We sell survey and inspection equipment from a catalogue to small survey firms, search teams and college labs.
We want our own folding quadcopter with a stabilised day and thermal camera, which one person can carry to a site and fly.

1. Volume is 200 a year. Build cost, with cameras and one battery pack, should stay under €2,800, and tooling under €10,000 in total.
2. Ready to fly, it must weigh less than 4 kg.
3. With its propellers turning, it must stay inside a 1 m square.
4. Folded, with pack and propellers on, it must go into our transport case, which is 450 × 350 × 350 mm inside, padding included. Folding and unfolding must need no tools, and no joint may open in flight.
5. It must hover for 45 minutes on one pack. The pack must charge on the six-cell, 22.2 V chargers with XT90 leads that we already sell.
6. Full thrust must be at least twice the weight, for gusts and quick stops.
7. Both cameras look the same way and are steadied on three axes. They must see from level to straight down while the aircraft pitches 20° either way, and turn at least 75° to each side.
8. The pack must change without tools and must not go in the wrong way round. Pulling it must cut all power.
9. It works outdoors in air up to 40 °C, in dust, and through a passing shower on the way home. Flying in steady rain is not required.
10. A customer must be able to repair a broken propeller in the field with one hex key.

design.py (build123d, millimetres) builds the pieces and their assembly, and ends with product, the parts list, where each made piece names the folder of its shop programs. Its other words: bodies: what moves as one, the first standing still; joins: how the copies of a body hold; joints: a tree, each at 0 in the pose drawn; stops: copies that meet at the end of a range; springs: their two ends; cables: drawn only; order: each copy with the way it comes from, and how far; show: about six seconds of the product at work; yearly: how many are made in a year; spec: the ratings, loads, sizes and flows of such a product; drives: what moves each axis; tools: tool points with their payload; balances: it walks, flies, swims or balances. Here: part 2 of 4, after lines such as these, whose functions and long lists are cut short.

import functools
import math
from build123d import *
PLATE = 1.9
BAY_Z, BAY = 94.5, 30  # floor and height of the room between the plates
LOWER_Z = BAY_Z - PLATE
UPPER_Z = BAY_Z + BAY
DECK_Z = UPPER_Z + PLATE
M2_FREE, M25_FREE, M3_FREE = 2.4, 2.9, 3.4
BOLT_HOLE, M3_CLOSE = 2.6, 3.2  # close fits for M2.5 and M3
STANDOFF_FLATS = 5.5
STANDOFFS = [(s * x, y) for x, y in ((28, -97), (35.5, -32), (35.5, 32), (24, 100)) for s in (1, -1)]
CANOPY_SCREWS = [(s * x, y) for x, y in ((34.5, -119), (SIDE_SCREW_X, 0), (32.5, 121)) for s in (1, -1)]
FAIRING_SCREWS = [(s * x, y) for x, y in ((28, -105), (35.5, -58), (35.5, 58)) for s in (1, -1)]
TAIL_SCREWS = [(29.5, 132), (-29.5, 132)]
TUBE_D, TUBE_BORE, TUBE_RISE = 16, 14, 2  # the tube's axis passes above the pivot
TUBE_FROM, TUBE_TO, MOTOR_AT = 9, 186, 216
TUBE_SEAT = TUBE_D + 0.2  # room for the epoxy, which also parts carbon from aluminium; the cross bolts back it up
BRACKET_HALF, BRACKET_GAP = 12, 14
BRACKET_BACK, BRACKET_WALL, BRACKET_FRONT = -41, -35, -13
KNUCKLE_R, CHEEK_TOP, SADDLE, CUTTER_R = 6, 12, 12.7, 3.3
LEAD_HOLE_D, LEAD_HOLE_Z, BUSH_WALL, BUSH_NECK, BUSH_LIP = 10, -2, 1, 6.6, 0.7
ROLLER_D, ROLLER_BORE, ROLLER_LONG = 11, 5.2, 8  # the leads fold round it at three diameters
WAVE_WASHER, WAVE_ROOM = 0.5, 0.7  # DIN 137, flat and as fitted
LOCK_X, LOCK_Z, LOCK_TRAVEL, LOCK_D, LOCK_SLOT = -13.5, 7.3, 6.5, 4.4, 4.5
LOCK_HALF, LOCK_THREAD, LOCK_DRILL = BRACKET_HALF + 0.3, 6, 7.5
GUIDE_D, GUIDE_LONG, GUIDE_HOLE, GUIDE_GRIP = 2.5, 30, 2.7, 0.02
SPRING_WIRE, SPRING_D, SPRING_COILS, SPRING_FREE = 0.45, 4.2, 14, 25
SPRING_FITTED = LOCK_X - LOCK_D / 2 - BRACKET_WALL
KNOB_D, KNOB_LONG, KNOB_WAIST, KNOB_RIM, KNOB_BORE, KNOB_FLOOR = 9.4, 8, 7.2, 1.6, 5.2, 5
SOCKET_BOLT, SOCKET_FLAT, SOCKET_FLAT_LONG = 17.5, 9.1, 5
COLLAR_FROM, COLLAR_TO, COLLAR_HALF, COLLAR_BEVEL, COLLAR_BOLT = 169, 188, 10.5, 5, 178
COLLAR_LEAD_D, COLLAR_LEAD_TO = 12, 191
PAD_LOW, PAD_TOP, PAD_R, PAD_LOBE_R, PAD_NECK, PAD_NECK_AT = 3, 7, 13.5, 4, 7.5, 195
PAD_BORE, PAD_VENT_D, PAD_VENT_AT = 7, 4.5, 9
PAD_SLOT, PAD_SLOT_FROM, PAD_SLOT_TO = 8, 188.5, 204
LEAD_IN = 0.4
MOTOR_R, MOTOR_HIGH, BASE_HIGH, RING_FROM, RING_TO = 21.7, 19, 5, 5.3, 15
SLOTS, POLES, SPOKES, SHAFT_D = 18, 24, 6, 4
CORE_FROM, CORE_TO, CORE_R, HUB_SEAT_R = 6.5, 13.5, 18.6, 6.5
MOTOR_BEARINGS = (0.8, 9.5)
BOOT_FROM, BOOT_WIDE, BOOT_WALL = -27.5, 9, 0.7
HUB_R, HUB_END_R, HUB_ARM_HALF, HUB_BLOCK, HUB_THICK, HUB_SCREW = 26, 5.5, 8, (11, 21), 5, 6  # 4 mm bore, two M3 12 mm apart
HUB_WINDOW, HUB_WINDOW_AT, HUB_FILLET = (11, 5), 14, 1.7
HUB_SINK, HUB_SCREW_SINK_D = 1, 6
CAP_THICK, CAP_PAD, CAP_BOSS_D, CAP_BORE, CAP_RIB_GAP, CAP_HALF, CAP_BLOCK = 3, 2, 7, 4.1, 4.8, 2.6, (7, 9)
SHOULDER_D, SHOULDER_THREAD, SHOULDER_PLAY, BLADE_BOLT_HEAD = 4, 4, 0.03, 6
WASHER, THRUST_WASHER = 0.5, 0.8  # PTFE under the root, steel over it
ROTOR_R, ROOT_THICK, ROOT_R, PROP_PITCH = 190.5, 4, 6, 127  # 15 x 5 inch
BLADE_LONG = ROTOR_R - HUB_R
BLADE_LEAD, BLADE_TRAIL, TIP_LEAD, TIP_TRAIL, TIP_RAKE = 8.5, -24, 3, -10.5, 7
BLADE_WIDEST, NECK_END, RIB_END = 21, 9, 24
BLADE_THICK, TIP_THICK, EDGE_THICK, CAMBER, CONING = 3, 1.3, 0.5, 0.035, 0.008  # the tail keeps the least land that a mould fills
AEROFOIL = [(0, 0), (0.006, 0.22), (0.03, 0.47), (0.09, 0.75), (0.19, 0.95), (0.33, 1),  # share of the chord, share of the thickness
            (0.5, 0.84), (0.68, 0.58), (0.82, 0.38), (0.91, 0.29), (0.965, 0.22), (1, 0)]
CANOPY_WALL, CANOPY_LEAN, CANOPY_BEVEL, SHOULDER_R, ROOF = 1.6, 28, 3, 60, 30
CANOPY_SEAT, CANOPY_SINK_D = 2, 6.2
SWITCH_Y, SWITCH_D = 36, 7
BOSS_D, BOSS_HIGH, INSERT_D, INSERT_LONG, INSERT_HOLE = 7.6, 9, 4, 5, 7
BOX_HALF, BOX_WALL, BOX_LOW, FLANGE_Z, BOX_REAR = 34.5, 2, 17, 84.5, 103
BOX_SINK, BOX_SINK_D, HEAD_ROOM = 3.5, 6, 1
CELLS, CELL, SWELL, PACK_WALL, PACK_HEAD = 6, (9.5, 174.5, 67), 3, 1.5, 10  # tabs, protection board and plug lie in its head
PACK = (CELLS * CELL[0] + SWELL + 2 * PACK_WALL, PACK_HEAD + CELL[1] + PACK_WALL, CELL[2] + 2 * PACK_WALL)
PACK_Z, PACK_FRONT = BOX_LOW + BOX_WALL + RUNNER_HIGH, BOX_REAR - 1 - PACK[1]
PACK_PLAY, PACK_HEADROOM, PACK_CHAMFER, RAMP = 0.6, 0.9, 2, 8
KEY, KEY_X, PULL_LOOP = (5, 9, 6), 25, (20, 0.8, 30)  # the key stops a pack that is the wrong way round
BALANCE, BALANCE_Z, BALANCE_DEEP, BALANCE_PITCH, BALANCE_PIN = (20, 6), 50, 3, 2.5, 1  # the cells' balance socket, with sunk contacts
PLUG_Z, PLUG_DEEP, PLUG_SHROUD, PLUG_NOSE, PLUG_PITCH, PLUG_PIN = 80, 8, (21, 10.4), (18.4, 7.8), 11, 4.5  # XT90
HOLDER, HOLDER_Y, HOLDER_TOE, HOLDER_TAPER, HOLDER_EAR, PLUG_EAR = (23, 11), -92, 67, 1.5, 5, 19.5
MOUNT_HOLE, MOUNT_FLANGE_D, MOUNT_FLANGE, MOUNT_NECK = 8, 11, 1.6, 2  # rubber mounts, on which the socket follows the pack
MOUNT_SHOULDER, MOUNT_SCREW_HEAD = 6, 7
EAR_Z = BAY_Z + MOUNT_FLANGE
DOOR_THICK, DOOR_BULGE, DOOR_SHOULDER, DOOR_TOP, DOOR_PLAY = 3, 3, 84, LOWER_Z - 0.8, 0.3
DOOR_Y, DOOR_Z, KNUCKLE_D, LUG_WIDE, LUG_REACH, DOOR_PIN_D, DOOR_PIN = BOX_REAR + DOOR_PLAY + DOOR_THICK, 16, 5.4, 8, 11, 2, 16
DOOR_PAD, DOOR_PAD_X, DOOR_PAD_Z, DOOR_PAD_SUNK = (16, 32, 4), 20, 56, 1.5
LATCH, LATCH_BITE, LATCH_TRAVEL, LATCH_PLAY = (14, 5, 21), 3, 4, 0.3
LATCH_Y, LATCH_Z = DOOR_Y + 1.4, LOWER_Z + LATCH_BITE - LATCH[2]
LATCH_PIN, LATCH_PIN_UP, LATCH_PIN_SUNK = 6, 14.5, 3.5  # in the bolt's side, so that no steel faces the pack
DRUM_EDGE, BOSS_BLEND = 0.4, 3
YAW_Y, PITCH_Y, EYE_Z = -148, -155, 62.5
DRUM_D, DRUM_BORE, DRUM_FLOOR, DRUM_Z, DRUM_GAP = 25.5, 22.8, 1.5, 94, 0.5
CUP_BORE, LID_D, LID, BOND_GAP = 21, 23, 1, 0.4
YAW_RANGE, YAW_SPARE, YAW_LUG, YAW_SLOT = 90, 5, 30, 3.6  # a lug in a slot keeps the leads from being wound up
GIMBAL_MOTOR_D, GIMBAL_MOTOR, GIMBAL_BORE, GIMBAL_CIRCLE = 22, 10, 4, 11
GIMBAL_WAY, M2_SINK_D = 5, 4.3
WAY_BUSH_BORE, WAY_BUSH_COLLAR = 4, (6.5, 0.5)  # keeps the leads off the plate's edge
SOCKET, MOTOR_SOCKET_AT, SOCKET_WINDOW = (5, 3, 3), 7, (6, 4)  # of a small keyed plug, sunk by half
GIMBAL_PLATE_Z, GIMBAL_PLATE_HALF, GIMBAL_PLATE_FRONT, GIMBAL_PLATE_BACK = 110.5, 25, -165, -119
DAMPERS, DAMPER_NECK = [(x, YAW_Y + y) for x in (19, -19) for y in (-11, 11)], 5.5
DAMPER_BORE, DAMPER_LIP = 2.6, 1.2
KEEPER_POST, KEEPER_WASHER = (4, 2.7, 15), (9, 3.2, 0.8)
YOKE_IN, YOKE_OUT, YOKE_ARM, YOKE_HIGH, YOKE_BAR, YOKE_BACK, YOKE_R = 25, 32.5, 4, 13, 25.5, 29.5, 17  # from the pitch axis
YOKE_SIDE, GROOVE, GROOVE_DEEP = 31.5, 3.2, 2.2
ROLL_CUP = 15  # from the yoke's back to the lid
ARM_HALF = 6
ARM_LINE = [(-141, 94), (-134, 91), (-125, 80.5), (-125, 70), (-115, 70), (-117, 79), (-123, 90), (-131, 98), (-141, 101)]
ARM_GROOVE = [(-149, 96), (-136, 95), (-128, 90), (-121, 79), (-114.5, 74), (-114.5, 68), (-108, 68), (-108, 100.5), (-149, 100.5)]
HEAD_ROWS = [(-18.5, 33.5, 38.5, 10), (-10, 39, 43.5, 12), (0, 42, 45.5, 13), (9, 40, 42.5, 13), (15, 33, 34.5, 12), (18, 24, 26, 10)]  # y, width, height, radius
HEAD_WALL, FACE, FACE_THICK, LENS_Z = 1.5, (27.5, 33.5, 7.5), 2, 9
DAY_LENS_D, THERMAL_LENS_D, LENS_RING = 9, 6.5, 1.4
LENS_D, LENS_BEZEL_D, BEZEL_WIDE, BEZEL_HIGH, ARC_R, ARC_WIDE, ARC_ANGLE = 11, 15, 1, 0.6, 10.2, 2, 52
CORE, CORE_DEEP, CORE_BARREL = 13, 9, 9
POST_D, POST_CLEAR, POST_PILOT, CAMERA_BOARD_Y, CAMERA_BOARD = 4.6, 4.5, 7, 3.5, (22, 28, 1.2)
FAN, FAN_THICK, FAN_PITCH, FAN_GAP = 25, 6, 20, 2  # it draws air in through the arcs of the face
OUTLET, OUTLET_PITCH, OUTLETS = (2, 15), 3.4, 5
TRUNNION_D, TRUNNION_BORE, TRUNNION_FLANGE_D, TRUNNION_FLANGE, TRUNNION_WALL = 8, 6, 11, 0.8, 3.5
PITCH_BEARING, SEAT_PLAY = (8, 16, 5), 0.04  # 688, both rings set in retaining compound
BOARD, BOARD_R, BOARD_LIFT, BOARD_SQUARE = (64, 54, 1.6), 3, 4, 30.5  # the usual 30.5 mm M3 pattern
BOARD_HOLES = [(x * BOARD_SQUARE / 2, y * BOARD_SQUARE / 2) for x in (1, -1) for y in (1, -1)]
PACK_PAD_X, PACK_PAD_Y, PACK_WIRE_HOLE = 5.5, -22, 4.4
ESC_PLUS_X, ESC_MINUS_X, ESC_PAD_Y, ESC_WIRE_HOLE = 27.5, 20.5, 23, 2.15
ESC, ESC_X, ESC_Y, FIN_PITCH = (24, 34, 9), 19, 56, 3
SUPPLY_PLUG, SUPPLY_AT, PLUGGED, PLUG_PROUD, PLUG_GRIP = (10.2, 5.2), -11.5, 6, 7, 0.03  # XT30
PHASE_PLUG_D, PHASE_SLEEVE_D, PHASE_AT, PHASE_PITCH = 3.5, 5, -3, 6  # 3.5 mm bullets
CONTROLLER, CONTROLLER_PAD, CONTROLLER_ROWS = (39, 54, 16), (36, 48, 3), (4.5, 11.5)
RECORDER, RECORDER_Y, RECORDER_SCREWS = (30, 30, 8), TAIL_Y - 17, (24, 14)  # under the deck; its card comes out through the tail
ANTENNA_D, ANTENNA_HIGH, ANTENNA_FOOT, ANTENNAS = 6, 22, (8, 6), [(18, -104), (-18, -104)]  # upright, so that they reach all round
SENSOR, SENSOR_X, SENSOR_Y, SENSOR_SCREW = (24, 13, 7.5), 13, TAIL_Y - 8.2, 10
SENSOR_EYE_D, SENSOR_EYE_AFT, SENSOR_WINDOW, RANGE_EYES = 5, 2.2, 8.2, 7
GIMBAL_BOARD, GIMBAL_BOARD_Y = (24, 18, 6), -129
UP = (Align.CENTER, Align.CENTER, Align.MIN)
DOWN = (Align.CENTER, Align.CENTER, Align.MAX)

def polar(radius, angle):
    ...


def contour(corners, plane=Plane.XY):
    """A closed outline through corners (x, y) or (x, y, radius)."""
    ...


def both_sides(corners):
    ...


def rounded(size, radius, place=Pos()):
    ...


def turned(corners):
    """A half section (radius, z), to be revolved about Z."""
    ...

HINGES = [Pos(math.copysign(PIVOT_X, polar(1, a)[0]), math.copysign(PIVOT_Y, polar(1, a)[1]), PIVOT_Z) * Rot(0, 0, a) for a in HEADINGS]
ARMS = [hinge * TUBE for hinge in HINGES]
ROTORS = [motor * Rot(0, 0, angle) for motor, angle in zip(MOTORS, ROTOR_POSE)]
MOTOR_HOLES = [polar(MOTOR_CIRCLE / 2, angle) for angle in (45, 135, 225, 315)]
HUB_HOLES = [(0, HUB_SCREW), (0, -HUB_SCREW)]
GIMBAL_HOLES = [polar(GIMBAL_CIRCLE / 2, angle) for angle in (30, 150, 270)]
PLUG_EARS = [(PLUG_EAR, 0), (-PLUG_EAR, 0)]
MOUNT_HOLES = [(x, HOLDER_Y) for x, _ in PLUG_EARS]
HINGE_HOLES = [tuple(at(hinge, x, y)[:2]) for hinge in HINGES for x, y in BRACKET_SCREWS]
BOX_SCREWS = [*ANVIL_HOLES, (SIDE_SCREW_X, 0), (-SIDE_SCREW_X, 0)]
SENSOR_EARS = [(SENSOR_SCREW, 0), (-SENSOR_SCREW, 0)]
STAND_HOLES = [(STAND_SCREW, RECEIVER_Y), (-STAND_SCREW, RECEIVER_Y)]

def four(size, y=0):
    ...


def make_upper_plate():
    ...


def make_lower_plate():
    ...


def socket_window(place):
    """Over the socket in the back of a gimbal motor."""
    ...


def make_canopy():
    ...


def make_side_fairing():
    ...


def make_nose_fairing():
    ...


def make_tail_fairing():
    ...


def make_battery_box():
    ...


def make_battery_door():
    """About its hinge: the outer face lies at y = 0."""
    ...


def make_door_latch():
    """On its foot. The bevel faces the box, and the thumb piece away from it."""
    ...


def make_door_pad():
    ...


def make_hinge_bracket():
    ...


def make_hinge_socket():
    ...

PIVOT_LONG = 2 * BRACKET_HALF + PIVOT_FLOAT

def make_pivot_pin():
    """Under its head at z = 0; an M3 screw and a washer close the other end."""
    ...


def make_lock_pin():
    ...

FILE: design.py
def knob_section():
    rim, waist = KNOB_D / 2, KNOB_WAIST / 2
    return [(rim, 0), (rim, KNOB_RIM), (waist, KNOB_RIM + rim - waist), (waist, KNOB_LONG - KNOB_RIM - rim + waist), (rim, KNOB_LONG - KNOB_RIM),
            (rim, KNOB_LONG - LEAD_IN), (rim - LEAD_IN, KNOB_LONG)]


def make_lock_knob():
    with BuildPart() as knob:
        revolve(turned([(0, 0), *knob_section(), (0, KNOB_LONG)]))
        with Locations((0, 0, KNOB_LONG)):
            CounterBoreHole(BOLT_HOLE / 2, KNOB_BORE / 2, KNOB_LONG - KNOB_FLOOR)
    return knob.part


def sleeve(outside, bore, long):
    with BuildPart() as tube:
        Cylinder(outside / 2, long, align=UP)
        Hole(bore / 2)
    return tube.part


def make_grommet():
    """Under its flange at z = 0; the lip springs out behind the wall."""
    seat, end = LEAD_HOLE_D / 2, BUSH_NECK + 1.5 * BUSH_WALL
    with BuildPart() as grommet:
        revolve(turned([(seat - BUSH_WALL, -BUSH_WALL), (seat + BUSH_WALL, -BUSH_WALL), (seat + BUSH_WALL, 0), (seat, 0), (seat, BUSH_NECK), (seat + BUSH_LIP, BUSH_NECK),
                        (seat - BUSH_WALL / 4, end), (seat - BUSH_WALL, end)]))
    return grommet.part


def make_lock_spring():
    return sleeve(SPRING_D, SPRING_D - 2 * SPRING_WIRE, SPRING_FITTED)


# ================================================================ arm
def make_arm_tube():
    with BuildPart() as tube:
        with BuildSketch(Plane.YZ.offset(TUBE_FROM)):
            Circle(TUBE_D / 2)
            Circle(TUBE_BORE / 2, mode=Mode.SUBTRACT)
        extrude(amount=TUBE_TO - TUBE_FROM)
        with Locations((SOCKET_BOLT, 0, 0), Pos(COLLAR_BOLT, 0, 0) * Rot(90, 0, 0)):
            Cylinder(BOLT_HOLE / 2, TUBE_D, mode=Mode.SUBTRACT)
    return tube.part


@functools.cache
def mount_outline():
    """Collar, neck and four-lobed pad, seen from above."""
    with BuildSketch() as outline:
        half = [(COLLAR_FROM, COLLAR_HALF), (COLLAR_TO, COLLAR_HALF), (PAD_NECK_AT, PAD_NECK), (MOTOR_AT, PAD_NECK)]
        Polygon(*[(x, -y) for x, y in half], *half[::-1], align=None)
        with Locations((MOTOR_AT, 0)):
            Circle(PAD_R)
            with Locations(*MOTOR_HOLES):
                Circle(PAD_LOBE_R)
        fillet(outline.vertices().filter_by(lambda v: v.X > COLLAR_TO + 1), CUTTER_R)
    return outline.sketch


def mount_slot():
    with BuildSketch() as slot, Locations(((PAD_SLOT_FROM + PAD_SLOT_TO) / 2, 0)):
        SlotOverall(PAD_SLOT_TO - PAD_SLOT_FROM, PAD_SLOT)
    return slot.sketch


PAD_VENTS = [(MOTOR_AT + x, y) for x, y in (polar(PAD_VENT_AT, angle) for angle in (0, 90, 270))]


def make_motor_mount():
    flat = COLLAR_HALF - COLLAR_BEVEL
    with BuildPart() as mount:
        extrude(mount_outline(), COLLAR_HALF, both=True)
        for z, align in ((PAD_TOP, Align.MIN), (PAD_LOW, Align.MAX)):
            with Locations((COLLAR_TO, 0, z)):
                Box(2 * BAY, 2 * BAY, BAY, align=(Align.MIN, Align.CENTER, align), mode=Mode.SUBTRACT)
        for y in (1, -1):
            for z in (1, -1):
                bevel = contour([(y * flat, z * COLLAR_HALF), (y * COLLAR_HALF, z * flat), (y * COLLAR_HALF, z * COLLAR_HALF)], Plane.YZ.offset(COLLAR_FROM))
                extrude(bevel, PAD_NECK_AT - COLLAR_FROM, mode=Mode.SUBTRACT)
        seat, lead = TUBE_SEAT / 2, COLLAR_LEAD_D / 2
        revolve(contour([(COLLAR_FROM, 0), (COLLAR_FROM, seat + LEAD_IN), (COLLAR_FROM + LEAD_IN, seat), (TUBE_TO, seat), (TUBE_TO, lead),
                         (COLLAR_LEAD_TO, lead), (COLLAR_LEAD_TO, 0)]), Axis.X, mode=Mode.SUBTRACT)
        extrude(mount_slot(), PAD_TOP, mode=Mode.SUBTRACT)
        with Locations((MOTOR_AT, 0)):
            Hole(PAD_BORE / 2)
            with Locations(*MOTOR_HOLES):
                Hole(M3_FREE / 2)
        with Locations(*PAD_VENTS):
            Hole(PAD_VENT_D / 2)
        with Locations((COLLAR_BOLT, 0, 0)):
            Cylinder(BOLT_HOLE / 2, 2 * COLLAR_HALF, rotation=(90, 0, 0), mode=Mode.SUBTRACT)
    return mount.part


# ================================================================ bought motor, 4008 class
def make_motor_base():
    low, high = MOTOR_BEARINGS
    with BuildPart() as base:
        revolve(turned([(4.5, 0), (17.5, 0), (MOTOR_R - 0.5, 1.5), (MOTOR_R - 0.2, BASE_HIGH), (MOTOR_R - 1.5, BASE_HIGH), (MOTOR_R - 1.8, 2.4), (17, 1.3), (HUB_SEAT_R, 1.3),
                        (HUB_SEAT_R, CORE_TO), (4.5, CORE_TO), (4.5, high), (3.9, high), (3.9, low + 4), (4.5, low + 4)]))
        for plane in (Plane.XZ, Plane.YZ):  # windows in the rim, then in the floor
            for side in (1, -1):
                with BuildSketch(plane.offset(side * 15)), Locations((0, 2.9)):
                    SlotOverall(19, 2.6)
                extrude(amount=side * 8, mode=Mode.SUBTRACT)
        with PolarLocations(15.5, 4):
            Box(8, 9, 4, mode=Mode.SUBTRACT)
        with Locations(*MOTOR_HOLES):
            Cylinder(2.8, 4.5, align=UP)
            Hole(3 / 2)
    return base.part


def make_motor_stator():
    with BuildPart() as stator:
        with BuildSketch(Plane.XY.offset(CORE_FROM)):
            Circle(10.7)
            Circle(HUB_SEAT_R, mode=Mode.SUBTRACT)
            with PolarLocations(CORE_R - 0.9, SLOTS):
                Rectangle(1.4, 5)
        extrude(amount=CORE_TO - CORE_FROM)
        with PolarLocations(13.9, SLOTS), Locations((0, 0, (CORE_FROM + CORE_TO) / 2)):  # coils
            Box(7, 3.4, CORE_TO - CORE_FROM + 3.4)
    return stator.part


def make_motor_rotor():
    """The flux ring with its magnets."""
    with BuildPart() as rotor:
        with Locations((0, 0, RING_FROM)):
            Cylinder(MOTOR_R, RING_TO - RING_FROM, align=UP)
        Hole(MOTOR_R - 1.3)
        with PolarLocations(CORE_R + 1.2, POLES), Locations((0, 0, CORE_FROM)):
            Box(1.8, 4, CORE_TO - CORE_FROM, align=UP)
    return rotor.part


def make_motor_bell():
    """The spoked top with the shaft and its clip."""
    low = MOTOR_BEARINGS[0]
    with BuildPart() as bell:
        revolve(turned([(0, 0.2), (2.8, 0.2), (2.8, low), (SHAFT_D / 2, low), (SHAFT_D / 2, CORE_TO), (2.8, CORE_TO), (2.8, 14.6), (8.8, 14.6), (8.8, 17), (MOTOR_R - 1.8, 15.7),
                        (MOTOR_R - 1.8, RING_TO), (MOTOR_R, RING_TO), (MOTOR_R, 16.2), (MOTOR_R - 1, 17), (9, MOTOR_HIGH), (SHAFT_D / 2, MOTOR_HIGH),
                        (SHAFT_D / 2, MOTOR_HIGH + 3), (0, MOTOR_HIGH + 3)]))
        with BuildSketch(Plane.XY.offset(RING_TO)):
            Circle(MOTOR_R - 2.2)
            Circle(9.5, mode=Mode.SUBTRACT)
            with PolarLocations(15, SPOKES):
                Rectangle(14, 3.6, mode=Mode.SUBTRACT)
            with PolarLocations(14.5, SPOKES):
                Rectangle(8, 1.2)
        extrude(amount=BASE_HIGH, mode=Mode.SUBTRACT)
        with Locations(*HUB_HOLES):
            Hole(3 / 2)
    return bell.part


def make_motor_boot():
    """The rubber hood over the leads, from the base's window down to the mount."""
    with BuildPart() as boot:
        for wall, mode in ((0, Mode.ADD), (BOOT_WALL, Mode.SUBTRACT)):
            side = [(BOOT_FROM + wall, 0), (BOOT_FROM + wall, 2.5 - wall), (-MOTOR_R - 1, BASE_HIGH - wall, 3), (-MOTOR_R + 2, BASE_HIGH - wall), (-MOTOR_R + 2, 0)]
            extrude(contour(side, Plane.XZ), BOOT_WIDE / 2 - wall, both=True, mode=mode)
        revolve(turned([(0, 0), (MOTOR_R - 0.5, 0), (MOTOR_R - 0.5, 1.5), (MOTOR_R - 0.2, BASE_HIGH), (0, BASE_HIGH)]), mode=Mode.SUBTRACT)
    return boot.part


def make_navigation_lamp():
    with BuildPart() as lamp:
        revolve(turned([(0, 0), (5.5, 0), (5.5, 1.2), (3, 1.2), (3, 2.6, 1), (0, 2.6)]))
    return lamp.part


# ================================================================ propeller
@functools.cache
def hub_outline():
    """A block on the motor, and a tapered arm to each blade."""
    quarter = [(HUB_BLOCK[0] / 2, HUB_BLOCK[1] / 2, 0.5), (HUB_BLOCK[0] / 2, HUB_ARM_HALF, HUB_FILLET), (HUB_R + HUB_END_R, HUB_END_R - 0.5, HUB_END_R - 0.5)]
    return contour(both_sides([*[(x, -y, radius) for x, y, radius in quarter], *reversed(quarter)]))


def hub_window(side):
    with BuildSketch() as window, Locations((side * HUB_WINDOW_AT, 0)):
        SlotOverall(*HUB_WINDOW)
    return window.sketch


def make_propeller_hub():
    with BuildPart() as hub:
        extrude(hub_outline(), HUB_THICK)
        Hole(SHAFT_D / 2)
        with Locations(*[(x, y, HUB_THICK) for x, y in HUB_HOLES]):
            CounterBoreHole(M3_CLOSE / 2, HUB_SCREW_SINK_D / 2, HUB_SINK)
        for side in (1, -1):
            extrude(hub_window(side), HUB_THICK, mode=Mode.SUBTRACT)
        with Locations((HUB_R, 0, HUB_THICK), (-HUB_R, 0, HUB_THICK)):  # M3; the bolt's shoulder is piloted in the sink and tightened on its floor
            CounterBoreHole(3 / 2, SHOULDER_D / 2, HUB_SINK)
    return hub.part


@functools.cache
def cap_outline():
    """A narrow bar, past which a key reaches the hub's screws, with a block in its middle and a round pad over each blade."""
    with BuildSketch() as outline:
        Rectangle(2 * HUB_R, 2 * CAP_HALF)
        Rectangle(*CAP_BLOCK)
        with GridLocations(2 * HUB_R, 0, 2, 1):
            Circle(HUB_END_R)
        fillet(outline.vertices().filter_by(lambda v: abs(abs(v.Y) - CAP_HALF) < 0.01), HUB_FILLET)
    return outline.sketch


def make_hub_cap():
    with BuildPart() as cap:
        extrude(cap_outline(), CAP_THICK)
        with BuildSketch(Plane.XY.offset(CAP_PAD)), GridLocations(2 * HUB_R, 0, 2, 1):  # a boss stands under each bolt's head
            Circle(CAP_BOSS_D / 2 + CAP_RIB_GAP)
            Circle(CAP_BOSS_D / 2, mode=Mode.SUBTRACT)
        extrude(amount=CAP_THICK, mode=Mode.SUBTRACT)
        with GridLocations(2 * HUB_R, 0, 2, 1):
            Hole(CAP_BORE / 2)
    return cap.part


def eased(share):
    share = min(max(share, 0), 1)
    return share * share * (3 - 2 * share)


def blade_stations(x):
    """Across the blade at x from its pivot, from the round nose to the thin tail: (y, height of the mean line, thickness)."""
    span = max((x - BLADE_WIDEST) / (BLADE_LONG - BLADE_WIDEST), 0)
    lead, trail = BLADE_LEAD + (TIP_LEAD - BLADE_LEAD) * span, BLADE_TRAIL + (TIP_TRAIL - BLADE_TRAIL) * span
    twist = eased((x - ROOT_R + 2) / (RIB_END - ROOT_R))
    lead -= (BLADE_LEAD - ROOT_R + 0.5) * (1 - eased((x - NECK_END + 5) / RIB_END))
    slope = twist * PROP_PITCH / (2 * math.pi * (max(x, 0) + HUB_R))
    thick = BLADE_THICK + (TIP_THICK - BLADE_THICK) * min(span, 1) ** 0.7
    stations = []
    for share, fullness in AEROFOIL:
        y = lead + (trail - lead) * share
        arch = twist * CAMBER * (lead - trail) * (4 * share * (1 - share) - 0.8)
        stations.append((y, y * slope + arch + CONING * max(x, 0) * twist, thick * fullness + EDGE_THICK * share))
    return stations


BLADE_ROWS = [0, 4, 8, 12, 16, 20, 24, 29, 35, 42, 51, 62, 75, 90, 108, 127, 147, 168]


def blade_outline():
    """What is kept of the aerofoil, seen from above: it is cut back at the root and raked at the tip."""
    clear = BLADE_LEAD + 1
    return contour([(0, clear), (0, -ROOT_R), (NECK_END + 2, -ROOT_R, 6), (BLADE_WIDEST - 2, -12, 8), (BLADE_WIDEST, BLADE_TRAIL + 2, 4), (BLADE_WIDEST + 4, BLADE_TRAIL - 1),
                    (BLADE_LONG - 2 * TIP_RAKE, 2 * TIP_TRAIL - TIP_LEAD), (BLADE_LONG, TIP_LEAD), (BLADE_LONG, clear)])


def blade_neck():
    """The neck, which runs out onto the blade as a rib."""
    return contour([(0, -ROOT_R), (NECK_END, -ROOT_R, 8), (RIB_END, -1.5, 1), (RIB_END, 1.5, 1), (NECK_END, ROOT_R, 8), (0, ROOT_R)])


@functools.cache
def make_blade_ccw():
    """About its pivot, along x; the high, leading edge lies toward +y."""
    with BuildPart() as blade:
        for x in BLADE_ROWS:
            stations = blade_stations(x)
            points = [(y, z + thick / 2) for y, z, thick in stations[:0:-1]] + [(y, z - thick / 2) for y, z, thick in stations]
            with BuildSketch(Plane.YZ.offset(x)):
                with BuildLine():
                    add(Edge.make_spline([Vector(point) for point in points], parameters=list(range(len(points)))))
                    Line(points[0], points[-1])
                make_face()
        loft()
        extrude(blade_outline(), BAY, both=True, mode=Mode.INTERSECT)
        extrude(blade_neck(), ROOT_THICK / 2, both=True)
        Cylinder(ROOT_R, ROOT_THICK)
        Hole(CAP_BORE / 2 + 0.05)
    return blade.part


def make_blade_cw():
    with BuildPart() as blade:
        add(mirror(make_blade_ccw(), Plane.XZ, mode=Mode.PRIVATE))
    return blade.part


# ================================================================ gimbal
YAW_SEAT = GIMBAL_PLATE_Z - GIMBAL_MOTOR
ROLL_FRONT = PITCH_Y + YOKE_BACK
PITCH_SEAT = YOKE_IN - GIMBAL_MOTOR
# Each motor's z runs from its rotor's face to its stator's
YAW_MOTOR = Pos(0, YAW_Y, YAW_SEAT)
ROLL_MOTOR = Pos(0, ROLL_FRONT, EYE_Z) * Rot(-90, 0, 180)
PITCH_MOTOR = Pos(PITCH_SEAT, PITCH_Y, EYE_Z) * Rot(0, 90, 0)
EYE = Pos(0, PITCH_Y, EYE_Z)


def motor_holes(place, low, high, diameter):
    """Three holes on the gimbal motors' circle, between two heights along the motor."""
    with BuildPart() as holes:
        with Locations(place), Locations(*[(x, y, low) for x, y in GIMBAL_HOLES]):
            Cylinder(diameter / 2, high - low, align=UP)
    return holes.part


def drum(place, diameter, low, high, edge=0):
    with BuildPart() as part:
        with Locations(place * Pos(0, 0, low)):
            Cylinder(diameter / 2, high - low, align=UP)
        if edge:
            chamfer(part.edges().filter_by(GeomType.CIRCLE), edge)
    return part.part


def make_gimbal_arm():
    """The yaw drum, the upright and the cup of the roll motor."""
    floor = GIMBAL_MOTOR + DRUM_FLOOR
    with BuildPart() as arm:
        extrude(contour(ARM_LINE, Plane.YZ), ARM_HALF, both=True)
        fillet(arm.edges().filter_by(Axis.X, reverse=True), 1.5)
        add(drum(YAW_MOTOR, DRUM_D, DRUM_Z - YAW_SEAT, GIMBAL_MOTOR - DRUM_GAP, DRUM_EDGE))
        with BuildSketch(Plane((0, YAW_Y, YAW_SEAT))):  # the stop lug
            Circle(DRUM_D / 2)
            Polygon((0, 0), polar(DRUM_D, 270 - YAW_LUG / 2), polar(DRUM_D, 270 + YAW_LUG / 2), align=None, mode=Mode.INTERSECT)
            Circle(DRUM_BORE / 2, mode=Mode.SUBTRACT)
        extrude(amount=GIMBAL_MOTOR + PLATE)
        add(drum(ROLL_MOTOR, DRUM_D, DRUM_GAP, ROLL_CUP))
        for place in (YAW_MOTOR, ROLL_MOTOR):
            add(drum(place, DRUM_BORE, 0, GIMBAL_MOTOR), mode=Mode.SUBTRACT)
        add(drum(YAW_MOTOR, GIMBAL_WAY, -4.5, 0), mode=Mode.SUBTRACT)
        add(motor_holes(YAW_MOTOR, -DRUM_FLOOR, 0, M2_FREE), mode=Mode.SUBTRACT)
        add(motor_holes(YAW_MOTOR, -GIMBAL_MOTOR, -DRUM_FLOOR, M2_SINK_D), mode=Mode.SUBTRACT)
        add(drum(ROLL_MOTOR, CUP_BORE, floor, ROLL_CUP), mode=Mode.SUBTRACT)
        add(drum(ROLL_MOTOR, LID_D + BOND_GAP, ROLL_CUP - LID, ROLL_CUP), mode=Mode.SUBTRACT)
        add(drum(ROLL_MOTOR, GIMBAL_WAY, GIMBAL_MOTOR, floor), mode=Mode.SUBTRACT)
        add(motor_holes(ROLL_MOTOR, GIMBAL_MOTOR, floor, M2_FREE), mode=Mode.SUBTRACT)
        extrude(socket_window(ROLL_MOTOR * Pos(0, 0, GIMBAL_MOTOR)), DRUM_FLOOR, dir=(0, 1, 0), mode=Mode.SUBTRACT)
        extrude(contour(ARM_GROOVE, Plane.YZ), GROOVE / 2, both=True, mode=Mode.SUBTRACT)
    return arm.part


def yoke_plan(side, back):
    """A U about the pitch axis, by its half width and its depth."""
    return contour(both_sides([(side, 0), (side, back, YOKE_R - (YOKE_SIDE - side))]))


def make_gimbal_yoke():
    """About the crossing of the roll and pitch axes."""
    roll, motor_side, bearing_side = Pos(0, YOKE_BACK, 0) * Rot(-90, 0, 180), Rot(0, 90, 0), Rot(0, -90, 0)
    inner = YOKE_SIDE - YOKE_ARM
    with BuildPart() as yoke:
        extrude(yoke_plan(YOKE_SIDE, YOKE_BACK), YOKE_HIGH / 2, both=True)
        extrude(yoke_plan(inner, YOKE_BAR), YOKE_HIGH, both=True, mode=Mode.SUBTRACT)
        add(drum(roll, DRUM_D, YOKE_BAR - YOKE_BACK, 0))
        extrude(yoke_plan(inner + GROOVE_DEEP, YOKE_BAR + GROOVE_DEEP), GROOVE / 2, both=True, mode=Mode.SUBTRACT)  # cable groove
        for place, floor in ((motor_side, DRUM_FLOOR), (bearing_side, TRUNNION_WALL)):
            add(drum(place, DRUM_D, YOKE_IN, YOKE_OUT, DRUM_EDGE))
            add(drum(place, CUP_BORE, YOKE_IN + floor, YOKE_OUT), mode=Mode.SUBTRACT)
            add(drum(place, LID_D + BOND_GAP, YOKE_OUT - LID, YOKE_OUT), mode=Mode.SUBTRACT)
        with GridLocations(2 * inner + GROOVE_DEEP + 0.6, 0, 2, 1), Locations((0, DRUM_D / 2 - 1, 0)):
            Box(GROOVE_DEEP + 0.6, 5, GROOVE, mode=Mode.SUBTRACT)
        extrude(socket_window(motor_side * Pos(0, 0, YOKE_IN)), DRUM_FLOOR, dir=(1, 0, 0), mode=Mode.SUBTRACT)
        add(drum(motor_side, GIMBAL_WAY, YOKE_IN, YOKE_OUT), mode=Mode.SUBTRACT)
        add(motor_holes(motor_side, YOKE_IN, YOKE_OUT, M2_FREE), mode=Mode.SUBTRACT)
        add(drum(bearing_side, TRUNNION_D, YOKE_IN, YOKE_OUT), mode=Mode.SUBTRACT)
        add(drum(roll, GIMBAL_WAY, -YOKE_ARM, 0), mode=Mode.SUBTRACT)
        add(motor_holes(roll, -DRUM_FLOOR, 0, M2_FREE), mode=Mode.SUBTRACT)
        add(motor_holes(roll, -YOKE_ARM, -DRUM_FLOOR, M2_SINK_D), mode=Mode.SUBTRACT)
    return yoke.part


def make_gimbal_lid():
    with BuildPart() as lid:
        Cylinder(LID_D / 2, LID, align=DOWN)
    return lid.part

def head_body(wall):
    rows = [(y, wide - 2 * wall, high - 2 * wall, radius - wall) for y, wide, high, radius in HEAD_ROWS]
    rows[0], rows[-1] = (rows[0][0] + wall, *rows[0][1:]), (rows[-1][0] - wall, *rows[-1][1:])
    with BuildPart() as body:
        for y, wide, high, radius in rows:
            with BuildSketch(Plane.XZ.offset(-y)):
                RectangleRounded(wide, high, radius)
        loft()
    return body.part


FACE_Y, HEAD_BACK = HEAD_ROWS[0][0], HEAD_ROWS[-1][0]
BOSS_END = YOKE_IN - DRUM_GAP
BEARING_SEAT = BOSS_END - PITCH_BEARING[2]
POSTS = four((FAN_PITCH, FAN_PITCH))  # four screws hold face, board and fan in the housing
FAN_Y = CAMERA_BOARD_Y + CAMERA_BOARD[2] + FAN_GAP
POST_SEAT = FAN_Y + FAN_THICK


def head_blend(side):
    """The flare by which a boss grows out of the head's side."""
    rim, flank = DRUM_D / 2, HEAD_ROWS[2][1] / 2
    with BuildPart() as blend:
        with BuildSketch(Plane.XZ):
            with BuildLine():
                back = Polyline((rim + BOSS_BLEND, flank - BOSS_BLEND), (rim - 1, flank - BOSS_BLEND), (rim - 1, BOSS_END - 1), (rim, BOSS_END - 1))
                ThreePointArc(back @ 1, (rim + BOSS_BLEND / 3, flank - 0.6), back @ 0)
            make_face()
        revolve()
    return side * blend.part - head_body(HEAD_WALL / 2)


def make_camera_housing():
    """About the crossing of the roll and pitch axes; it looks toward -y."""
    motor_side, bearing_side = Rot(0, 90, 0), Rot(0, -90, 0)
    posts = [Pos(x, 0, z) * Rot(-90, 0, 0) for x, z in POSTS]
    with BuildPart() as housing:
        for post in posts:
            add(drum(post, POST_D + 2, POST_SEAT, HEAD_BACK))
        add(head_body(HEAD_WALL / 2), mode=Mode.INTERSECT)
        add(head_body(0) - head_body(HEAD_WALL))
        add(drum(motor_side, DRUM_D, PITCH_SEAT - DRUM_FLOOR, BOSS_END))
        add(drum(bearing_side, DRUM_D, BEARING_SEAT - 2 * DRUM_FLOOR, BOSS_END))
        add([head_blend(motor_side), head_blend(bearing_side)])
        add(drum(motor_side, DRUM_BORE, PITCH_SEAT, BOSS_END), mode=Mode.SUBTRACT)
        add(drum(motor_side, GIMBAL_WAY, 0, PITCH_SEAT), mode=Mode.SUBTRACT)
        add(motor_holes(motor_side, 0, PITCH_SEAT, M2_FREE), mode=Mode.SUBTRACT)
        add(drum(bearing_side, PITCH_BEARING[1] + SEAT_PLAY, BEARING_SEAT, BOSS_END), mode=Mode.SUBTRACT)
        add(drum(bearing_side, PITCH_BEARING[1] - 2, 0, BEARING_SEAT), mode=Mode.SUBTRACT)
        for post in posts:
            add(drum(post, M2_FREE, POST_SEAT, HEAD_BACK), mode=Mode.SUBTRACT)
            add(drum(post, M2_SINK_D + 0.3, POST_SEAT + DRUM_FLOOR, HEAD_BACK + 1), mode=Mode.SUBTRACT)
        with BuildSketch(Plane.XZ.offset(-POST_SEAT)), GridLocations(OUTLET_PITCH, 0, OUTLETS, 1):
            SlotOverall(OUTLET[1], OUTLET[0], rotation=90)
        extrude(amount=-HEAD_BACK, mode=Mode.SUBTRACT)
        with BuildSketch(Plane.XZ.offset(-FACE_Y)):
            RectangleRounded(FACE[0] + 0.4, FACE[1] + 0.4, FACE[2] + 0.2)
        extrude(amount=-2 * HEAD_WALL, mode=Mode.SUBTRACT)
    return housing.part


def make_camera_face():
    """The lens plate, with the seats of both cores and the posts of the board; z runs back from its front."""
    lenses = [(0, LENS_Z), (0, -LENS_Z)]
    with BuildPart() as face:
        with BuildSketch():
            RectangleRounded(*FACE)
        extrude(amount=FACE_THICK)
        with Locations(*lenses):
            Cylinder(CORE / 2 + 0.3, CORE_BARREL, align=UP)
            Cylinder(LENS_BEZEL_D / 2, BEZEL_HIGH, align=DOWN)
            Cylinder(LENS_BEZEL_D / 2 - BEZEL_WIDE, BEZEL_HIGH, align=DOWN, mode=Mode.SUBTRACT)
        with Locations(*[(0, y, POST_CLEAR) for _, y in POSTS[:2]]):  # the posts stand on webs, clear of the vents
            Box(FAN_PITCH, POST_D, CORE_BARREL - POST_CLEAR, align=UP)
        with Locations(*[(x, y, POST_CLEAR) for x, y in POSTS]):
            Cylinder(POST_D / 2, CAMERA_BOARD_Y - FACE_Y - POST_CLEAR, align=UP)
        with Locations(*[(x, y, CAMERA_BOARD_Y - FACE_Y) for x, y in POSTS]):
            Hole(1.7 / 2, POST_PILOT)
        with Locations(*lenses):
            Hole((LENS_D + BOND_GAP) / 2)
            Cone(LENS_BEZEL_D / 2 - BEZEL_WIDE, LENS_D / 2, 0.8, align=UP, mode=Mode.SUBTRACT)
        with BuildSketch():
            for x, y in lenses:
                for middle in (0, 180):
                    SlotArc(Edge.make_circle(ARC_R, Plane((x, y, 0)), middle - ARC_ANGLE / 2, middle + ARC_ANGLE / 2), ARC_WIDE)
        extrude(amount=FACE_THICK, mode=Mode.SUBTRACT)
    return face.part


TRUNNION_LONG = YOKE_IN + TRUNNION_WALL - BEARING_SEAT


def make_trunnion():
    """Under its flange at z = 0."""
    shaft, bore, flange = (TRUNNION_D - SEAT_PLAY) / 2, TRUNNION_BORE / 2, TRUNNION_FLANGE_D / 2
    with BuildPart() as trunnion:
        revolve(turned([(bore, -TRUNNION_FLANGE), (flange, -TRUNNION_FLANGE), (flange, 0), (shaft, 0), (shaft, TRUNNION_LONG - LEAD_IN), (shaft - LEAD_IN, TRUNNION_LONG), (bore, TRUNNION_LONG)]))
    return trunnion.part


# ================================================================ other bought units, to their outer sizes
def make_gimbal_rotor():
    with BuildPart() as rotor:
        revolve(turned([(GIMBAL_BORE / 2, 0), (GIMBAL_MOTOR_D / 2, 0), (GIMBAL_MOTOR_D / 2, 6.8), (9.2, 6.8), (9.2, 2.8), (2.5, 2.8),
                        (2.5, GIMBAL_MOTOR - 0.5), (GIMBAL_BORE / 2, GIMBAL_MOTOR - 0.5)]))
        add(motor_holes(Pos(), 0, 2.8, 2), mode=Mode.SUBTRACT)
    return rotor.part


def make_gimbal_stator():
    with BuildPart() as stator:
        revolve(turned([(2.53, 3.1), (9, 3.1), (9, 7), (GIMBAL_MOTOR_D / 2, 7), (GIMBAL_MOTOR_D / 2, GIMBAL_MOTOR), (2.53, GIMBAL_MOTOR)]))
        add(motor_holes(Pos(), GIMBAL_MOTOR - 3.2, GIMBAL_MOTOR, 2), mode=Mode.SUBTRACT)
        with Locations((0, MOTOR_SOCKET_AT, GIMBAL_MOTOR)):
            Box(*SOCKET, mode=Mode.SUBTRACT)
    return stator.part


def make_lead_bush():
    """Under its collar at z = 0."""
    bore, seat, long, (collar, thick) = WAY_BUSH_BORE / 2, GIMBAL_WAY / 2 - 0.05, PLATE - 0.1, WAY_BUSH_COLLAR
    with BuildPart() as bush:
        revolve(turned([(bore, -long), (seat, -long), (seat, 0), (collar / 2, 0), (collar / 2, thick), (bore, thick, 0.4)]))
    return bush.part


def make_damper():
    high, neck, bore = UPPER_Z - GIMBAL_PLATE_Z - PLATE, DAMPER_NECK / 2, DAMPER_BORE / 2
    half = [(4, -high / 2 - PLATE - DAMPER_LIP), (4, -high / 2 - PLATE), (neck, -high / 2 - PLATE), (neck, -high / 2), (4, -high / 2), (4, 1 - high / 2), (3.4, 1.6 - high / 2), (5.2, -1.8, 3)]
    with BuildPart() as damper:
        revolve(turned([(bore, half[0][1]), *half, *[(r, -z, *rest) for r, z, *rest in half[::-1]], (bore, -half[0][1])]))
    return damper.part


def camera_core(glass):
    """Lens barrel and sensor body; z runs back from the face's front. A smaller glass sits in a sunk ring."""
    with BuildPart() as core:
        with Locations((0, 0, 0.8)):
            Cylinder(LENS_D / 2, CORE_BARREL - 0.8, align=UP)
        with Locations((0, 0, CORE_BARREL)):
            Box(CORE, CORE, CORE_DEEP, align=UP)
        Cylinder(DAY_LENS_D / 2, LENS_RING, align=UP, mode=Mode.SUBTRACT)
        Cylinder(glass / 2, 3, align=UP, mode=Mode.SUBTRACT)
    return core.part


def lens(diameter):
    with BuildPart() as glass:
        with BuildSketch(Plane.XZ):
            with BuildLine():
                rim = Polyline((0, 1), (0, 3), (diameter / 2, 3), (diameter / 2, 2))
                TangentArc(rim @ 0, rim @ 1, tangent=(1, 0))
            make_face()
        revolve()
    return glass.part


def make_camera_board():
    with BuildPart() as board:
        with BuildSketch():
            RectangleRounded(CAMERA_BOARD[0], CAMERA_BOARD[1], BOARD_R + 1)
            with Locations(*POSTS):
                Circle(POST_D / 2)
        extrude(amount=CAMERA_BOARD[2])
        with Locations((0, 7, 0), (0, -7, 0)):  # processor and gyroscope
            Box(10, 9, 1.5, align=DOWN)
        with Locations(*POSTS):
            Hole(M2_FREE / 2)
    return board.part


def make_camera_fan():
    """Frame, hub and blades in one."""
    with BuildPart() as fan:
        extrude(rounded((FAN, FAN), (FAN - FAN_PITCH) / 2), FAN_THICK)
        Hole(FAN / 2 - 0.8)
        Cylinder(FAN / 4, FAN_THICK, align=UP)
        with PolarLocations(3 * FAN / 8 - 0.4, 7), Locations((0, 0, FAN_THICK / 2)):
            Box(FAN / 4 + 0.4, 0.5, FAN_THICK - 1, rotation=(45, 0, 0))
        with Locations(*POSTS):
            Hole(M2_FREE / 2)
    return fan.part


def in_end(size, side, *across, z=None):
    """Places of sockets in the rear (side 1) or the front of a case."""
    return [(x, side * size[1] / 2, z or size[2] / 2) for x in across]


def cased(size, tapped=(), sockets=(), fins=0, fins_at=0):
    """A cased unit on its underside, with M2 holes from below, keyed sockets and cooling fins on top."""
    with BuildPart() as unit:
        Box(*size, align=UP)
        fillet(unit.edges().filter_by(Axis.Z), 2)
        chamfer(unit.faces().sort_by(Axis.Z)[-1].edges(), 0.8)
        if tapped:
            with Locations(*tapped):
                Cylinder(2 / 2, 5, align=UP, mode=Mode.SUBTRACT)
        if sockets:
            with Locations(*sockets):
                Box(*SOCKET, mode=Mode.SUBTRACT)
        if fins:
            with Locations((0, fins_at, size[2])), GridLocations(FIN_PITCH, 0, fins, 1):
                Box(FIN_PITCH / 2, size[1] / 2 - fins_at / 2, FIN_PITCH, align=DOWN, mode=Mode.SUBTRACT)
    return unit.part


def keyed(size, play=0, plane=Plane.XY):
    """The section of an XT plug: two cut corners let it in one way only."""
    x, y, cut = size[0] / 2 + play, size[1] / 2 + play, size[1] / 4 + 0.6 * play
    return contour([(x, -y), (x, y), (cut - x, y), (-x, y - cut), (-x, cut - y), (cut - x, -y)], plane)


PHASE_SOCKETS = [(k * PHASE_PITCH, PHASE_AT) for k in (-1, 0, 1)]


def make_speed_controller():
    """Supply and phases plug in from above; the signal enters at the inner end, and the lamp's leads leave at the outer."""
    with BuildPart() as controller:
        add(cased(ESC, sockets=in_end(ESC, 1, 0) + in_end(ESC, -1, 0), fins=7, fins_at=ESC[1] / 4))
        extrude(keyed(SUPPLY_PLUG, plane=Plane((0, SUPPLY_AT, ESC[2]))), PLUGGED, dir=(0, 0, -1), mode=Mode.SUBTRACT)
        with Locations(*[(x, y, ESC[2]) for x, y in PHASE_SOCKETS]):
            Hole(PHASE_PLUG_D / 2, PLUGGED)
    return controller.part


def make_supply_plug():
    """The socket's mouth lies at z = 0."""
    with BuildPart() as plug:
        extrude(keyed(SUPPLY_PLUG, PLUG_GRIP / 2), PLUGGED, dir=(0, 0, -1))
        extrude(keyed(SUPPLY_PLUG, 0.4), PLUG_PROUD, dir=(0, 0, 1))
    return plug.part


def make_phase_plug():
    """The socket's mouth lies at z = 0."""
    pin, grip = (PHASE_PLUG_D + PLUG_GRIP) / 2, PHASE_SLEEVE_D / 2
    with BuildPart() as plug:
        revolve(turned([(0, -PLUGGED), (pin, -PLUGGED, 1), (pin, 0), (grip, 0), (grip, PLUG_PROUD, 1), (0, PLUG_PROUD)]))
    return plug.part


def make_flight_controller():
    low, high = CONTROLLER_ROWS
    return cased(CONTROLLER, sockets=in_end(CONTROLLER, 1, -14, -7, 0, 7, 14, z=low) + in_end(CONTROLLER, -1, -14, -7, 0, 14, z=low) + in_end(CONTROLLER, 1, -7, 7, z=high))


def make_gimbal_controller():
    return cased(GIMBAL_BOARD, sockets=[*in_end(GIMBAL_BOARD, -1, -6, 0, 6), *in_end(GIMBAL_BOARD, 1, -7, 7), (0, 0, GIMBAL_BOARD[2])])


def make_video_recorder():
    with BuildPart() as recorder:
        add(cased(RECORDER, four(RECORDER_SCREWS), in_end(RECORDER, -1, 0)))
        with Locations(*in_end(RECORDER, 1, 0)):  # microSD
            Box(11.5, 6, 1.2, mode=Mode.SUBTRACT)
    return recorder.part


def down_sensor(eyes):
    """On its optical face, which has the two tapped holes; its socket looks forward."""
    with BuildPart() as sensor:
        add(cased(SENSOR, SENSOR_EARS, in_end(SENSOR, -1, 0)))
        with Locations(*[(x, SENSOR_EYE_AFT) for x in eyes]):
            Cylinder(SENSOR_EYE_D / 2, 0.5, align=UP, mode=Mode.SUBTRACT)
    return sensor.part


def make_antenna():
    foot, high = ANTENNA_FOOT[0] / 2, ANTENNA_FOOT[1]
    with BuildPart() as antenna:
        revolve(turned([(0, 0), (foot, 0), (foot, high), (ANTENNA_D / 2, high), (ANTENNA_D / 2, ANTENNA_HIGH, 2), (0, ANTENNA_HIGH)]))
        Cylinder(2 / 2, 5, align=UP, mode=Mode.SUBTRACT)
    return antenna.part


def make_arming_switch():
    """The panel's outer face lies at z = 0."""
    with BuildPart() as switch:
        revolve(turned([(0, -12), (4.8, -12), (4.8, -CANOPY_WALL), (SWITCH_D / 2, -CANOPY_WALL), (SWITCH_D / 2, 3.5), (2.7, 3.5), (2.7, 7, 1), (0, 7)]))
    return switch.part


def make_switch_nut():
    with BuildPart() as nut:
        revolve(turned([(SWITCH_D / 2, 0), (5.6, 0), (5.3, 3.5, 1.6), (SWITCH_D / 2, 3.5)]))
    return nut.part


PLUG_PINS = [(PLUG_PITCH / 2, 0), (-PLUG_PITCH / 2, 0)]


def make_battery_socket():
    """The male XT90, potted in an upright holder with a tapered toe and two tapped ears; under the ears at z = 0, with the plug toward +y."""
    mouth = Plane((0, PACK_FRONT + PLUG_DEEP - HOLDER_Y, PLUG_Z - EAR_Z), x_dir=(1, 0, 0), z_dir=(0, 1, 0))
    with BuildPart() as socket:
        Box(*HOLDER, EAR_Z - HOLDER_TOE, align=DOWN)
        chamfer(socket.faces().sort_by(Axis.Z)[0].edges(), HOLDER_TAPER)
        with BuildSketch():
            SlotCenterToCenter(2 * PLUG_EAR, MOUNT_FLANGE_D)
        extrude(amount=HOLDER_EAR)
        extrude(keyed(PLUG_SHROUD, 0, mouth), mouth.origin.Y, dir=(0, -1, 0))
        extrude(keyed(PLUG_NOSE, 0.15, mouth), PLUG_DEEP, dir=(0, -1, 0), mode=Mode.SUBTRACT)
        chamfer(socket.faces().sort_by(Axis.Y)[-1].inner_wires()[0].edges(), 0.6)
        with Locations(mouth.offset(-PLUG_DEEP)), Locations(*PLUG_PINS):
            Cylinder(PLUG_PIN / 2, PLUG_DEEP - 1.5, align=UP)
        with Locations(*PLUG_EARS):
            Hole(3 / 2)
    return socket.part


def make_socket_mount():
    """A rubber grommet, from the socket's ear to its washer."""
    bore, neck, flange, long = SHOULDER_D / 2, MOUNT_HOLE / 2, MOUNT_FLANGE_D / 2, 2 * MOUNT_FLANGE + MOUNT_NECK
    with BuildPart() as mount:
        revolve(turned([(bore, 0), (flange, 0, 0.7), (flange, MOUNT_FLANGE), (neck, MOUNT_FLANGE), (neck, long - MOUNT_FLANGE), (flange, long - MOUNT_FLANGE), (flange, long, 0.7), (bore, long)]))
    return mount.part


def make_battery():
    """Six pouch cells in a hard case, from its front end. The head has the sunk female XT90, the balance socket and the key's groove; a loop of webbing lies flat on the rear."""
    plug, balance = [Plane((0, 0, z - PACK_Z), x_dir=(1, 0, 0), z_dir=(0, 1, 0)) for z in (PLUG_Z, BALANCE_Z)]
    with BuildPart() as pack:
        Box(*PACK, align=(Align.CENTER, Align.MIN, Align.MIN))
        fillet(pack.edges().filter_by(Axis.Y), PACK_CHAMFER + 0.5)
        chamfer(pack.faces().sort_by(Axis.Y)[0].edges(), PACK_CHAMFER)
        extrude(keyed(PLUG_SHROUD, 0.4, plug), PLUG_DEEP + 0.5, dir=(0, 1, 0), mode=Mode.SUBTRACT)
        chamfer(pack.faces().sort_by(Axis.Y)[0].inner_wires()[0].edges(), 1.2)
        extrude(keyed(PLUG_NOSE, 0, plug.offset(0.5)), PLUG_DEEP, dir=(0, 1, 0))
        with Locations(plug), Locations(*PLUG_PINS):
            Cylinder(PLUG_PIN / 2 + 0.05, PLUG_DEEP + 0.5, align=UP, mode=Mode.SUBTRACT)
        extrude(keyed(BALANCE, 0, balance), BALANCE_DEEP, dir=(0, 1, 0), mode=Mode.SUBTRACT)
        with Locations(balance), GridLocations(BALANCE_PITCH, 0, CELLS + 1, 1):
            Cylinder(BALANCE_PIN / 2, PLUG_DEEP, align=UP, mode=Mode.SUBTRACT)
        with Locations((KEY_X, 0, 0)):
            Box(KEY[0] + 2 * PACK_PLAY + 1, KEY[1] + 0.5, KEY[2] + 1, align=(Align.CENTER, Align.MIN, Align.MIN), mode=Mode.SUBTRACT)
        with Locations((0, PACK[1], PACK[2] / 2)):
            Box(*PULL_LOOP, align=(Align.CENTER, Align.MIN, Align.CENTER))
    return pack.part


def make_power_board():
    with BuildPart() as board:
        with BuildSketch():
            RectangleRounded(BOARD[0], BOARD[1], BOARD_R)
            with Locations(*BOARD_HOLES):
                Circle(M3_CLOSE / 2, mode=Mode.SUBTRACT)
            with Locations((PACK_PAD_X, PACK_PAD_Y), (-PACK_PAD_X, PACK_PAD_Y)):
                Circle(PACK_WIRE_HOLE / 2, mode=Mode.SUBTRACT)
            with Locations(*four((2 * ESC_PLUS_X, 2 * ESC_PAD_Y)), *four((2 * ESC_MINUS_X, 2 * ESC_PAD_Y))):
                Circle(ESC_WIRE_HOLE / 2, mode=Mode.SUBTRACT)
        extrude(amount=BOARD[2])
    return board.part


# ================================================================ standard parts
CAP_HEADS = {2: (3.8, 1.5), 2.5: (4.5, 2), 3: (5.5, 2.5)}  # ISO 4762: head, key
BUTTON_HEADS = {2.5: (4.7, 1.4, 1.5), 3: (5.7, 1.65, 2)}  # ISO 7380: head, height, key


def screw(section, top, key):
    with BuildPart() as part:
        revolve(turned(section))
        with BuildSketch(Plane.XY.offset(top)):
            RegularPolygon(key / 2, 6, major_radius=False)
        extrude(amount=-0.55 * top, mode=Mode.SUBTRACT)
    return part.part


def shank(d, long):
    return [(0, -long), (0.38 * d, -long), (d / 2, 0.12 * d - long), (d / 2, 0)]


@functools.cache
def cap_screw(d, long):
    head, key = CAP_HEADS[d]
    return screw([*shank(d, long), (head / 2, 0), (head / 2, 0.9 * d), (head / 2 - 0.08 * d, d), (0, d)], d, key)


@functools.cache
def button_screw(d, long):
    head, high, key = BUTTON_HEADS[d]
    return screw([*shank(d, long), (head / 2, 0), (head / 2, 0.15 * high), (0.455 * head, 0.4 * high), (0.36 * head, 0.72 * high), (0.22 * head, high), (0, high)], high, key)


def shoulder_screw(long, head):
    shoulder = (SHOULDER_D - SHOULDER_PLAY) / 2
    return screw([(0, -long - SHOULDER_THREAD), (1.5, -long - SHOULDER_THREAD), (1.5, -long), (shoulder, -long), (shoulder, 0),
                  (head / 2, 0), (head / 2, 1.2), (head / 2 - 1, 2.4), (0, 2.4)], 2.4, 2)


def tapping_screw(long):
    with BuildPart() as part:
        revolve(turned([(0, -long), (0.2, -long), (1.1, 1.8 - long), (1.1, 0), (2.1, 0), (2.1, 1.05), (1.4, 1.8), (0, 1.8)]))
        with PolarLocations(0, 2, angular_range=180), Locations((0, 0, 1.8)):
            Box(2.2, 0.5, 0.9, align=DOWN, mode=Mode.SUBTRACT)
    return part.part


def lock_nut(d, flats, high, top):
    with BuildPart() as nut:
        with BuildSketch():
            RegularPolygon(flats / 2, 6, major_radius=False)
        extrude(amount=high)
        with Locations((0, 0, high)):
            Cone(0.47 * flats, 0.4 * flats, top - high, align=UP)
        Hole(d / 2)
    return nut.part


def dowel(d, long):
    with BuildPart() as pin:
        Cylinder(d / 2, long, align=UP)
        chamfer(pin.edges().filter_by(GeomType.CIRCLE), d / 10)
    return pin.part


def make_standoff():
    with BuildPart() as standoff:
        with BuildSketch():
            RegularPolygon(STANDOFF_FLATS / 2, 6, major_radius=False, rotation=30)
        extrude(amount=BAY)
        for z, align in ((0, UP), (BAY, DOWN)):
            with Locations((0, 0, z)):
                Cylinder(3 / 2, 8, align=align, mode=Mode.SUBTRACT)
    return standoff.part


def make_insert():
    with BuildPart() as insert:
        Cylinder(INSERT_D / 2, INSERT_LONG, align=DOWN)
        Hole(3 / 2)
    return insert.part


# ================================================================ where the copies stand
FLIP, TO_X, FROM_X, TO_Y, FROM_Y = Rot(180, 0, 0), Rot(0, 90, 0), Rot(0, -90, 0), Rot(-90, 0, 0), Rot(90, 0, 0)  # where a piece's z points


def standing(places, z):
    return [Pos(x, y, z) for x, y in places]


def hanging(places, z):
    return [Pos(x, y, z) * FLIP for x, y in places]


def round_motor(place, z, turn=Pos()):
    return [place * Pos(x, y, z) * turn for x, y in GIMBAL_HOLES]


LOCKS = [hinge * Pos(LOCK_X, 0, LOCK_Z) for hinge in HINGES]
KNOBS = [lock * way * Pos(0, 0, LOCK_HALF) for lock in LOCKS for way in (TO_Y, FROM_Y)]
COLLAR_BOLTS = [arm * Pos(COLLAR_BOLT, 0, 0) * (FROM_Y if k < 2 else TO_Y) for k, arm in enumerate(ARMS)]
ESCS = [Pos(math.copysign(ESC_X, hinge.position.X), math.copysign(ESC_Y, hinge.position.Y), BAY_Z) * Rot(0, 0, 180 * (hinge.position.Y < 0)) for hinge in HINGES]
INSERTS = [*standing(CANOPY_SCREWS + FAIRING_SCREWS, UPPER_Z), *hanging(BOX_SCREWS[4:] + TAIL_SCREWS, BAY_Z), *hanging(STAND_HOLES, DECK_Z)]
BOLT = Pos(0, LATCH_Y, LATCH_Z)
MOUNTS = hanging(MOUNT_HOLES, EAR_Z)
PIVOT_ENDS = [hinge * Pos(0, PIVOT_LONG - BRACKET_HALF, 0) * TO_Y for hinge in HINGES]
KEEPER_Z = UPPER_Z - KEEPER_POST[2]
STACK = [EYE * Pos(x, 0, z) * TO_Y for x, z in POSTS]
CAMERA = EYE * Pos(0, FACE_Y, 0) * TO_Y
GIMBAL_MOTORS = [YAW_MOTOR, ROLL_MOTOR, PITCH_MOTOR]
LIDS = [ROLL_MOTOR * Pos(0, 0, ROLL_CUP), EYE * TO_X * Pos(0, 0, YOKE_OUT), EYE * FROM_X * Pos(0, 0, YOKE_OUT)]
RED, BLACK = ROTORS[::2], ROTORS[1::2]

if __name__ == "__main__":
    def copies(piece, places):
        return [place * piece for place in places]

    hub, cap, spring, m3_washer, m4_washer = make_propeller_hub(), make_hub_cap(), make_lock_spring(), sleeve(7, 3.2, WASHER), sleeve(9, 4.3, THRUST_WASHER)
    assembly = Compound(children=[
        Pos(0, 0, LOWER_Z) * make_lower_plate(),  # Lower plate-1
        Pos(0, 0, UPPER_Z) * make_upper_plate(),  # Upper plate-1
        *copies(make_standoff(), standing(STANDOFFS, BAY_Z)),  # Standoff
        *copies(button_screw(3, 6), hanging(STANDOFFS, LOWER_Z) + standing(STANDOFFS + FAIRING_SCREWS, DECK_Z) + hanging(STAND_HOLES, UPPER_Z) + hanging(TAIL_SCREWS, LOWER_Z)),  # Frame screw
        Pos(0, 0, DECK_Z) * make_canopy(),  # Canopy-1
        *copies(button_screw(3, 8), standing(CANOPY_SCREWS, DECK_Z + CANOPY_SEAT)),  # Canopy screw
        Pos(0, 0, BAY_Z) * make_nose_fairing(),  # Nose fairing-1
        *copies(make_side_fairing(), [Pos(0, 0, BAY_Z), Pos(0, 0, BAY_Z) * Rot(0, 0, 180)]),  # Side fairing
        Pos(0, 0, BAY_Z) * make_tail_fairing(),  # Tail fairing-1
        *copies(make_insert(), INSERTS),  # Insert
        Pos() * make_battery_box(),  # Battery box-1
        *copies(cap_screw(3, 12), hanging(BOX_SCREWS, FLANGE_Z + BOX_SINK)),  # Box screw
        Pos(0, DOOR_Y, DOOR_Z) * make_battery_door(),  # Battery door-1
        *copies(dowel(DOOR_PIN_D, DOOR_PIN), [Pos(BOX_HALF, DOOR_Y, DOOR_Z) * FROM_X, Pos(-BOX_HALF, DOOR_Y, DOOR_Z) * TO_X]),  # Door pin
        *copies(make_door_pad(), [Pos(x, DOOR_Y - DOOR_THICK + DOOR_PAD_SUNK, DOOR_PAD_Z) * FROM_Y for x in (DOOR_PAD_X, -DOOR_PAD_X)]),  # Door pad
        BOLT * make_door_latch(),  # Door latch-1
        BOLT * FLIP * spring,  # Latch spring-1
        BOLT * Pos(LATCH[0] / 2 - LATCH_PIN_SUNK, 0, LATCH_PIN_UP) * TO_X * dowel(DOOR_PIN_D, LATCH_PIN),  # Latch pin-1
        Pos(0, HOLDER_Y, EAR_Z) * make_battery_socket(),  # Battery socket-1
        *copies(make_socket_mount(), MOUNTS),  # Socket mount
        *copies(m4_washer, [mount * Pos(0, 0, MOUNT_SHOULDER - THRUST_WASHER) for mount in MOUNTS]),  # Socket washer
        *copies(shoulder_screw(MOUNT_SHOULDER, MOUNT_SCREW_HEAD), [mount * Pos(0, 0, MOUNT_SHOULDER) for mount in MOUNTS]),  # Socket screw
        Pos(0, PACK_FRONT, PACK_Z) * make_battery(),  # Battery-1
        *copies(make_hinge_bracket(), HINGES),  # Hinge bracket
        *copies(make_grommet(), [hinge * Pos(BRACKET_BACK, 0, LEAD_HOLE_Z) * TO_X for hinge in HINGES]),  # Grommet
        *copies(button_screw(2.5, 6), hanging(HINGE_HOLES, LOWER_Z) + standing(HINGE_HOLES, DECK_Z)),  # Hinge screw
        *copies(make_hinge_socket(), ARMS),  # Hinge socket
        *copies(make_pivot_pin(), [hinge * Pos(0, -BRACKET_HALF, 0) * TO_Y for hinge in HINGES]),  # Pivot pin
        *copies(m3_washer, PIVOT_ENDS),  # Pivot washer
        *copies(button_screw(3, 6), [end * Pos(0, 0, WASHER) for end in PIVOT_ENDS]),  # Pivot screw
        *copies(sleeve(ROLLER_D, ROLLER_BORE, ROLLER_LONG), [hinge * Pos(0, -ROLLER_LONG / 2, 0) * TO_Y for hinge in HINGES]),  # Lead roller
        *copies(sleeve(10, 5.3, WAVE_WASHER), [hinge * Pos(0, BRACKET_GAP / 2, 0) * FROM_Y for hinge in HINGES]),  # Arm wave washer
        *copies(make_lock_pin(), [lock * TO_Y for lock in LOCKS]),  # Lock pin
        *copies(dowel(GUIDE_D, GUIDE_LONG), [lock * Pos(LOCK_D / 2, 0, 0) * FROM_X for lock in LOCKS]),  # Lock guide
        *copies(spring, [lock * Pos(-LOCK_D / 2, 0, 0) * FROM_X for lock in LOCKS]),  # Lock spring
        *copies(make_lock_knob(), KNOBS),  # Lock knob
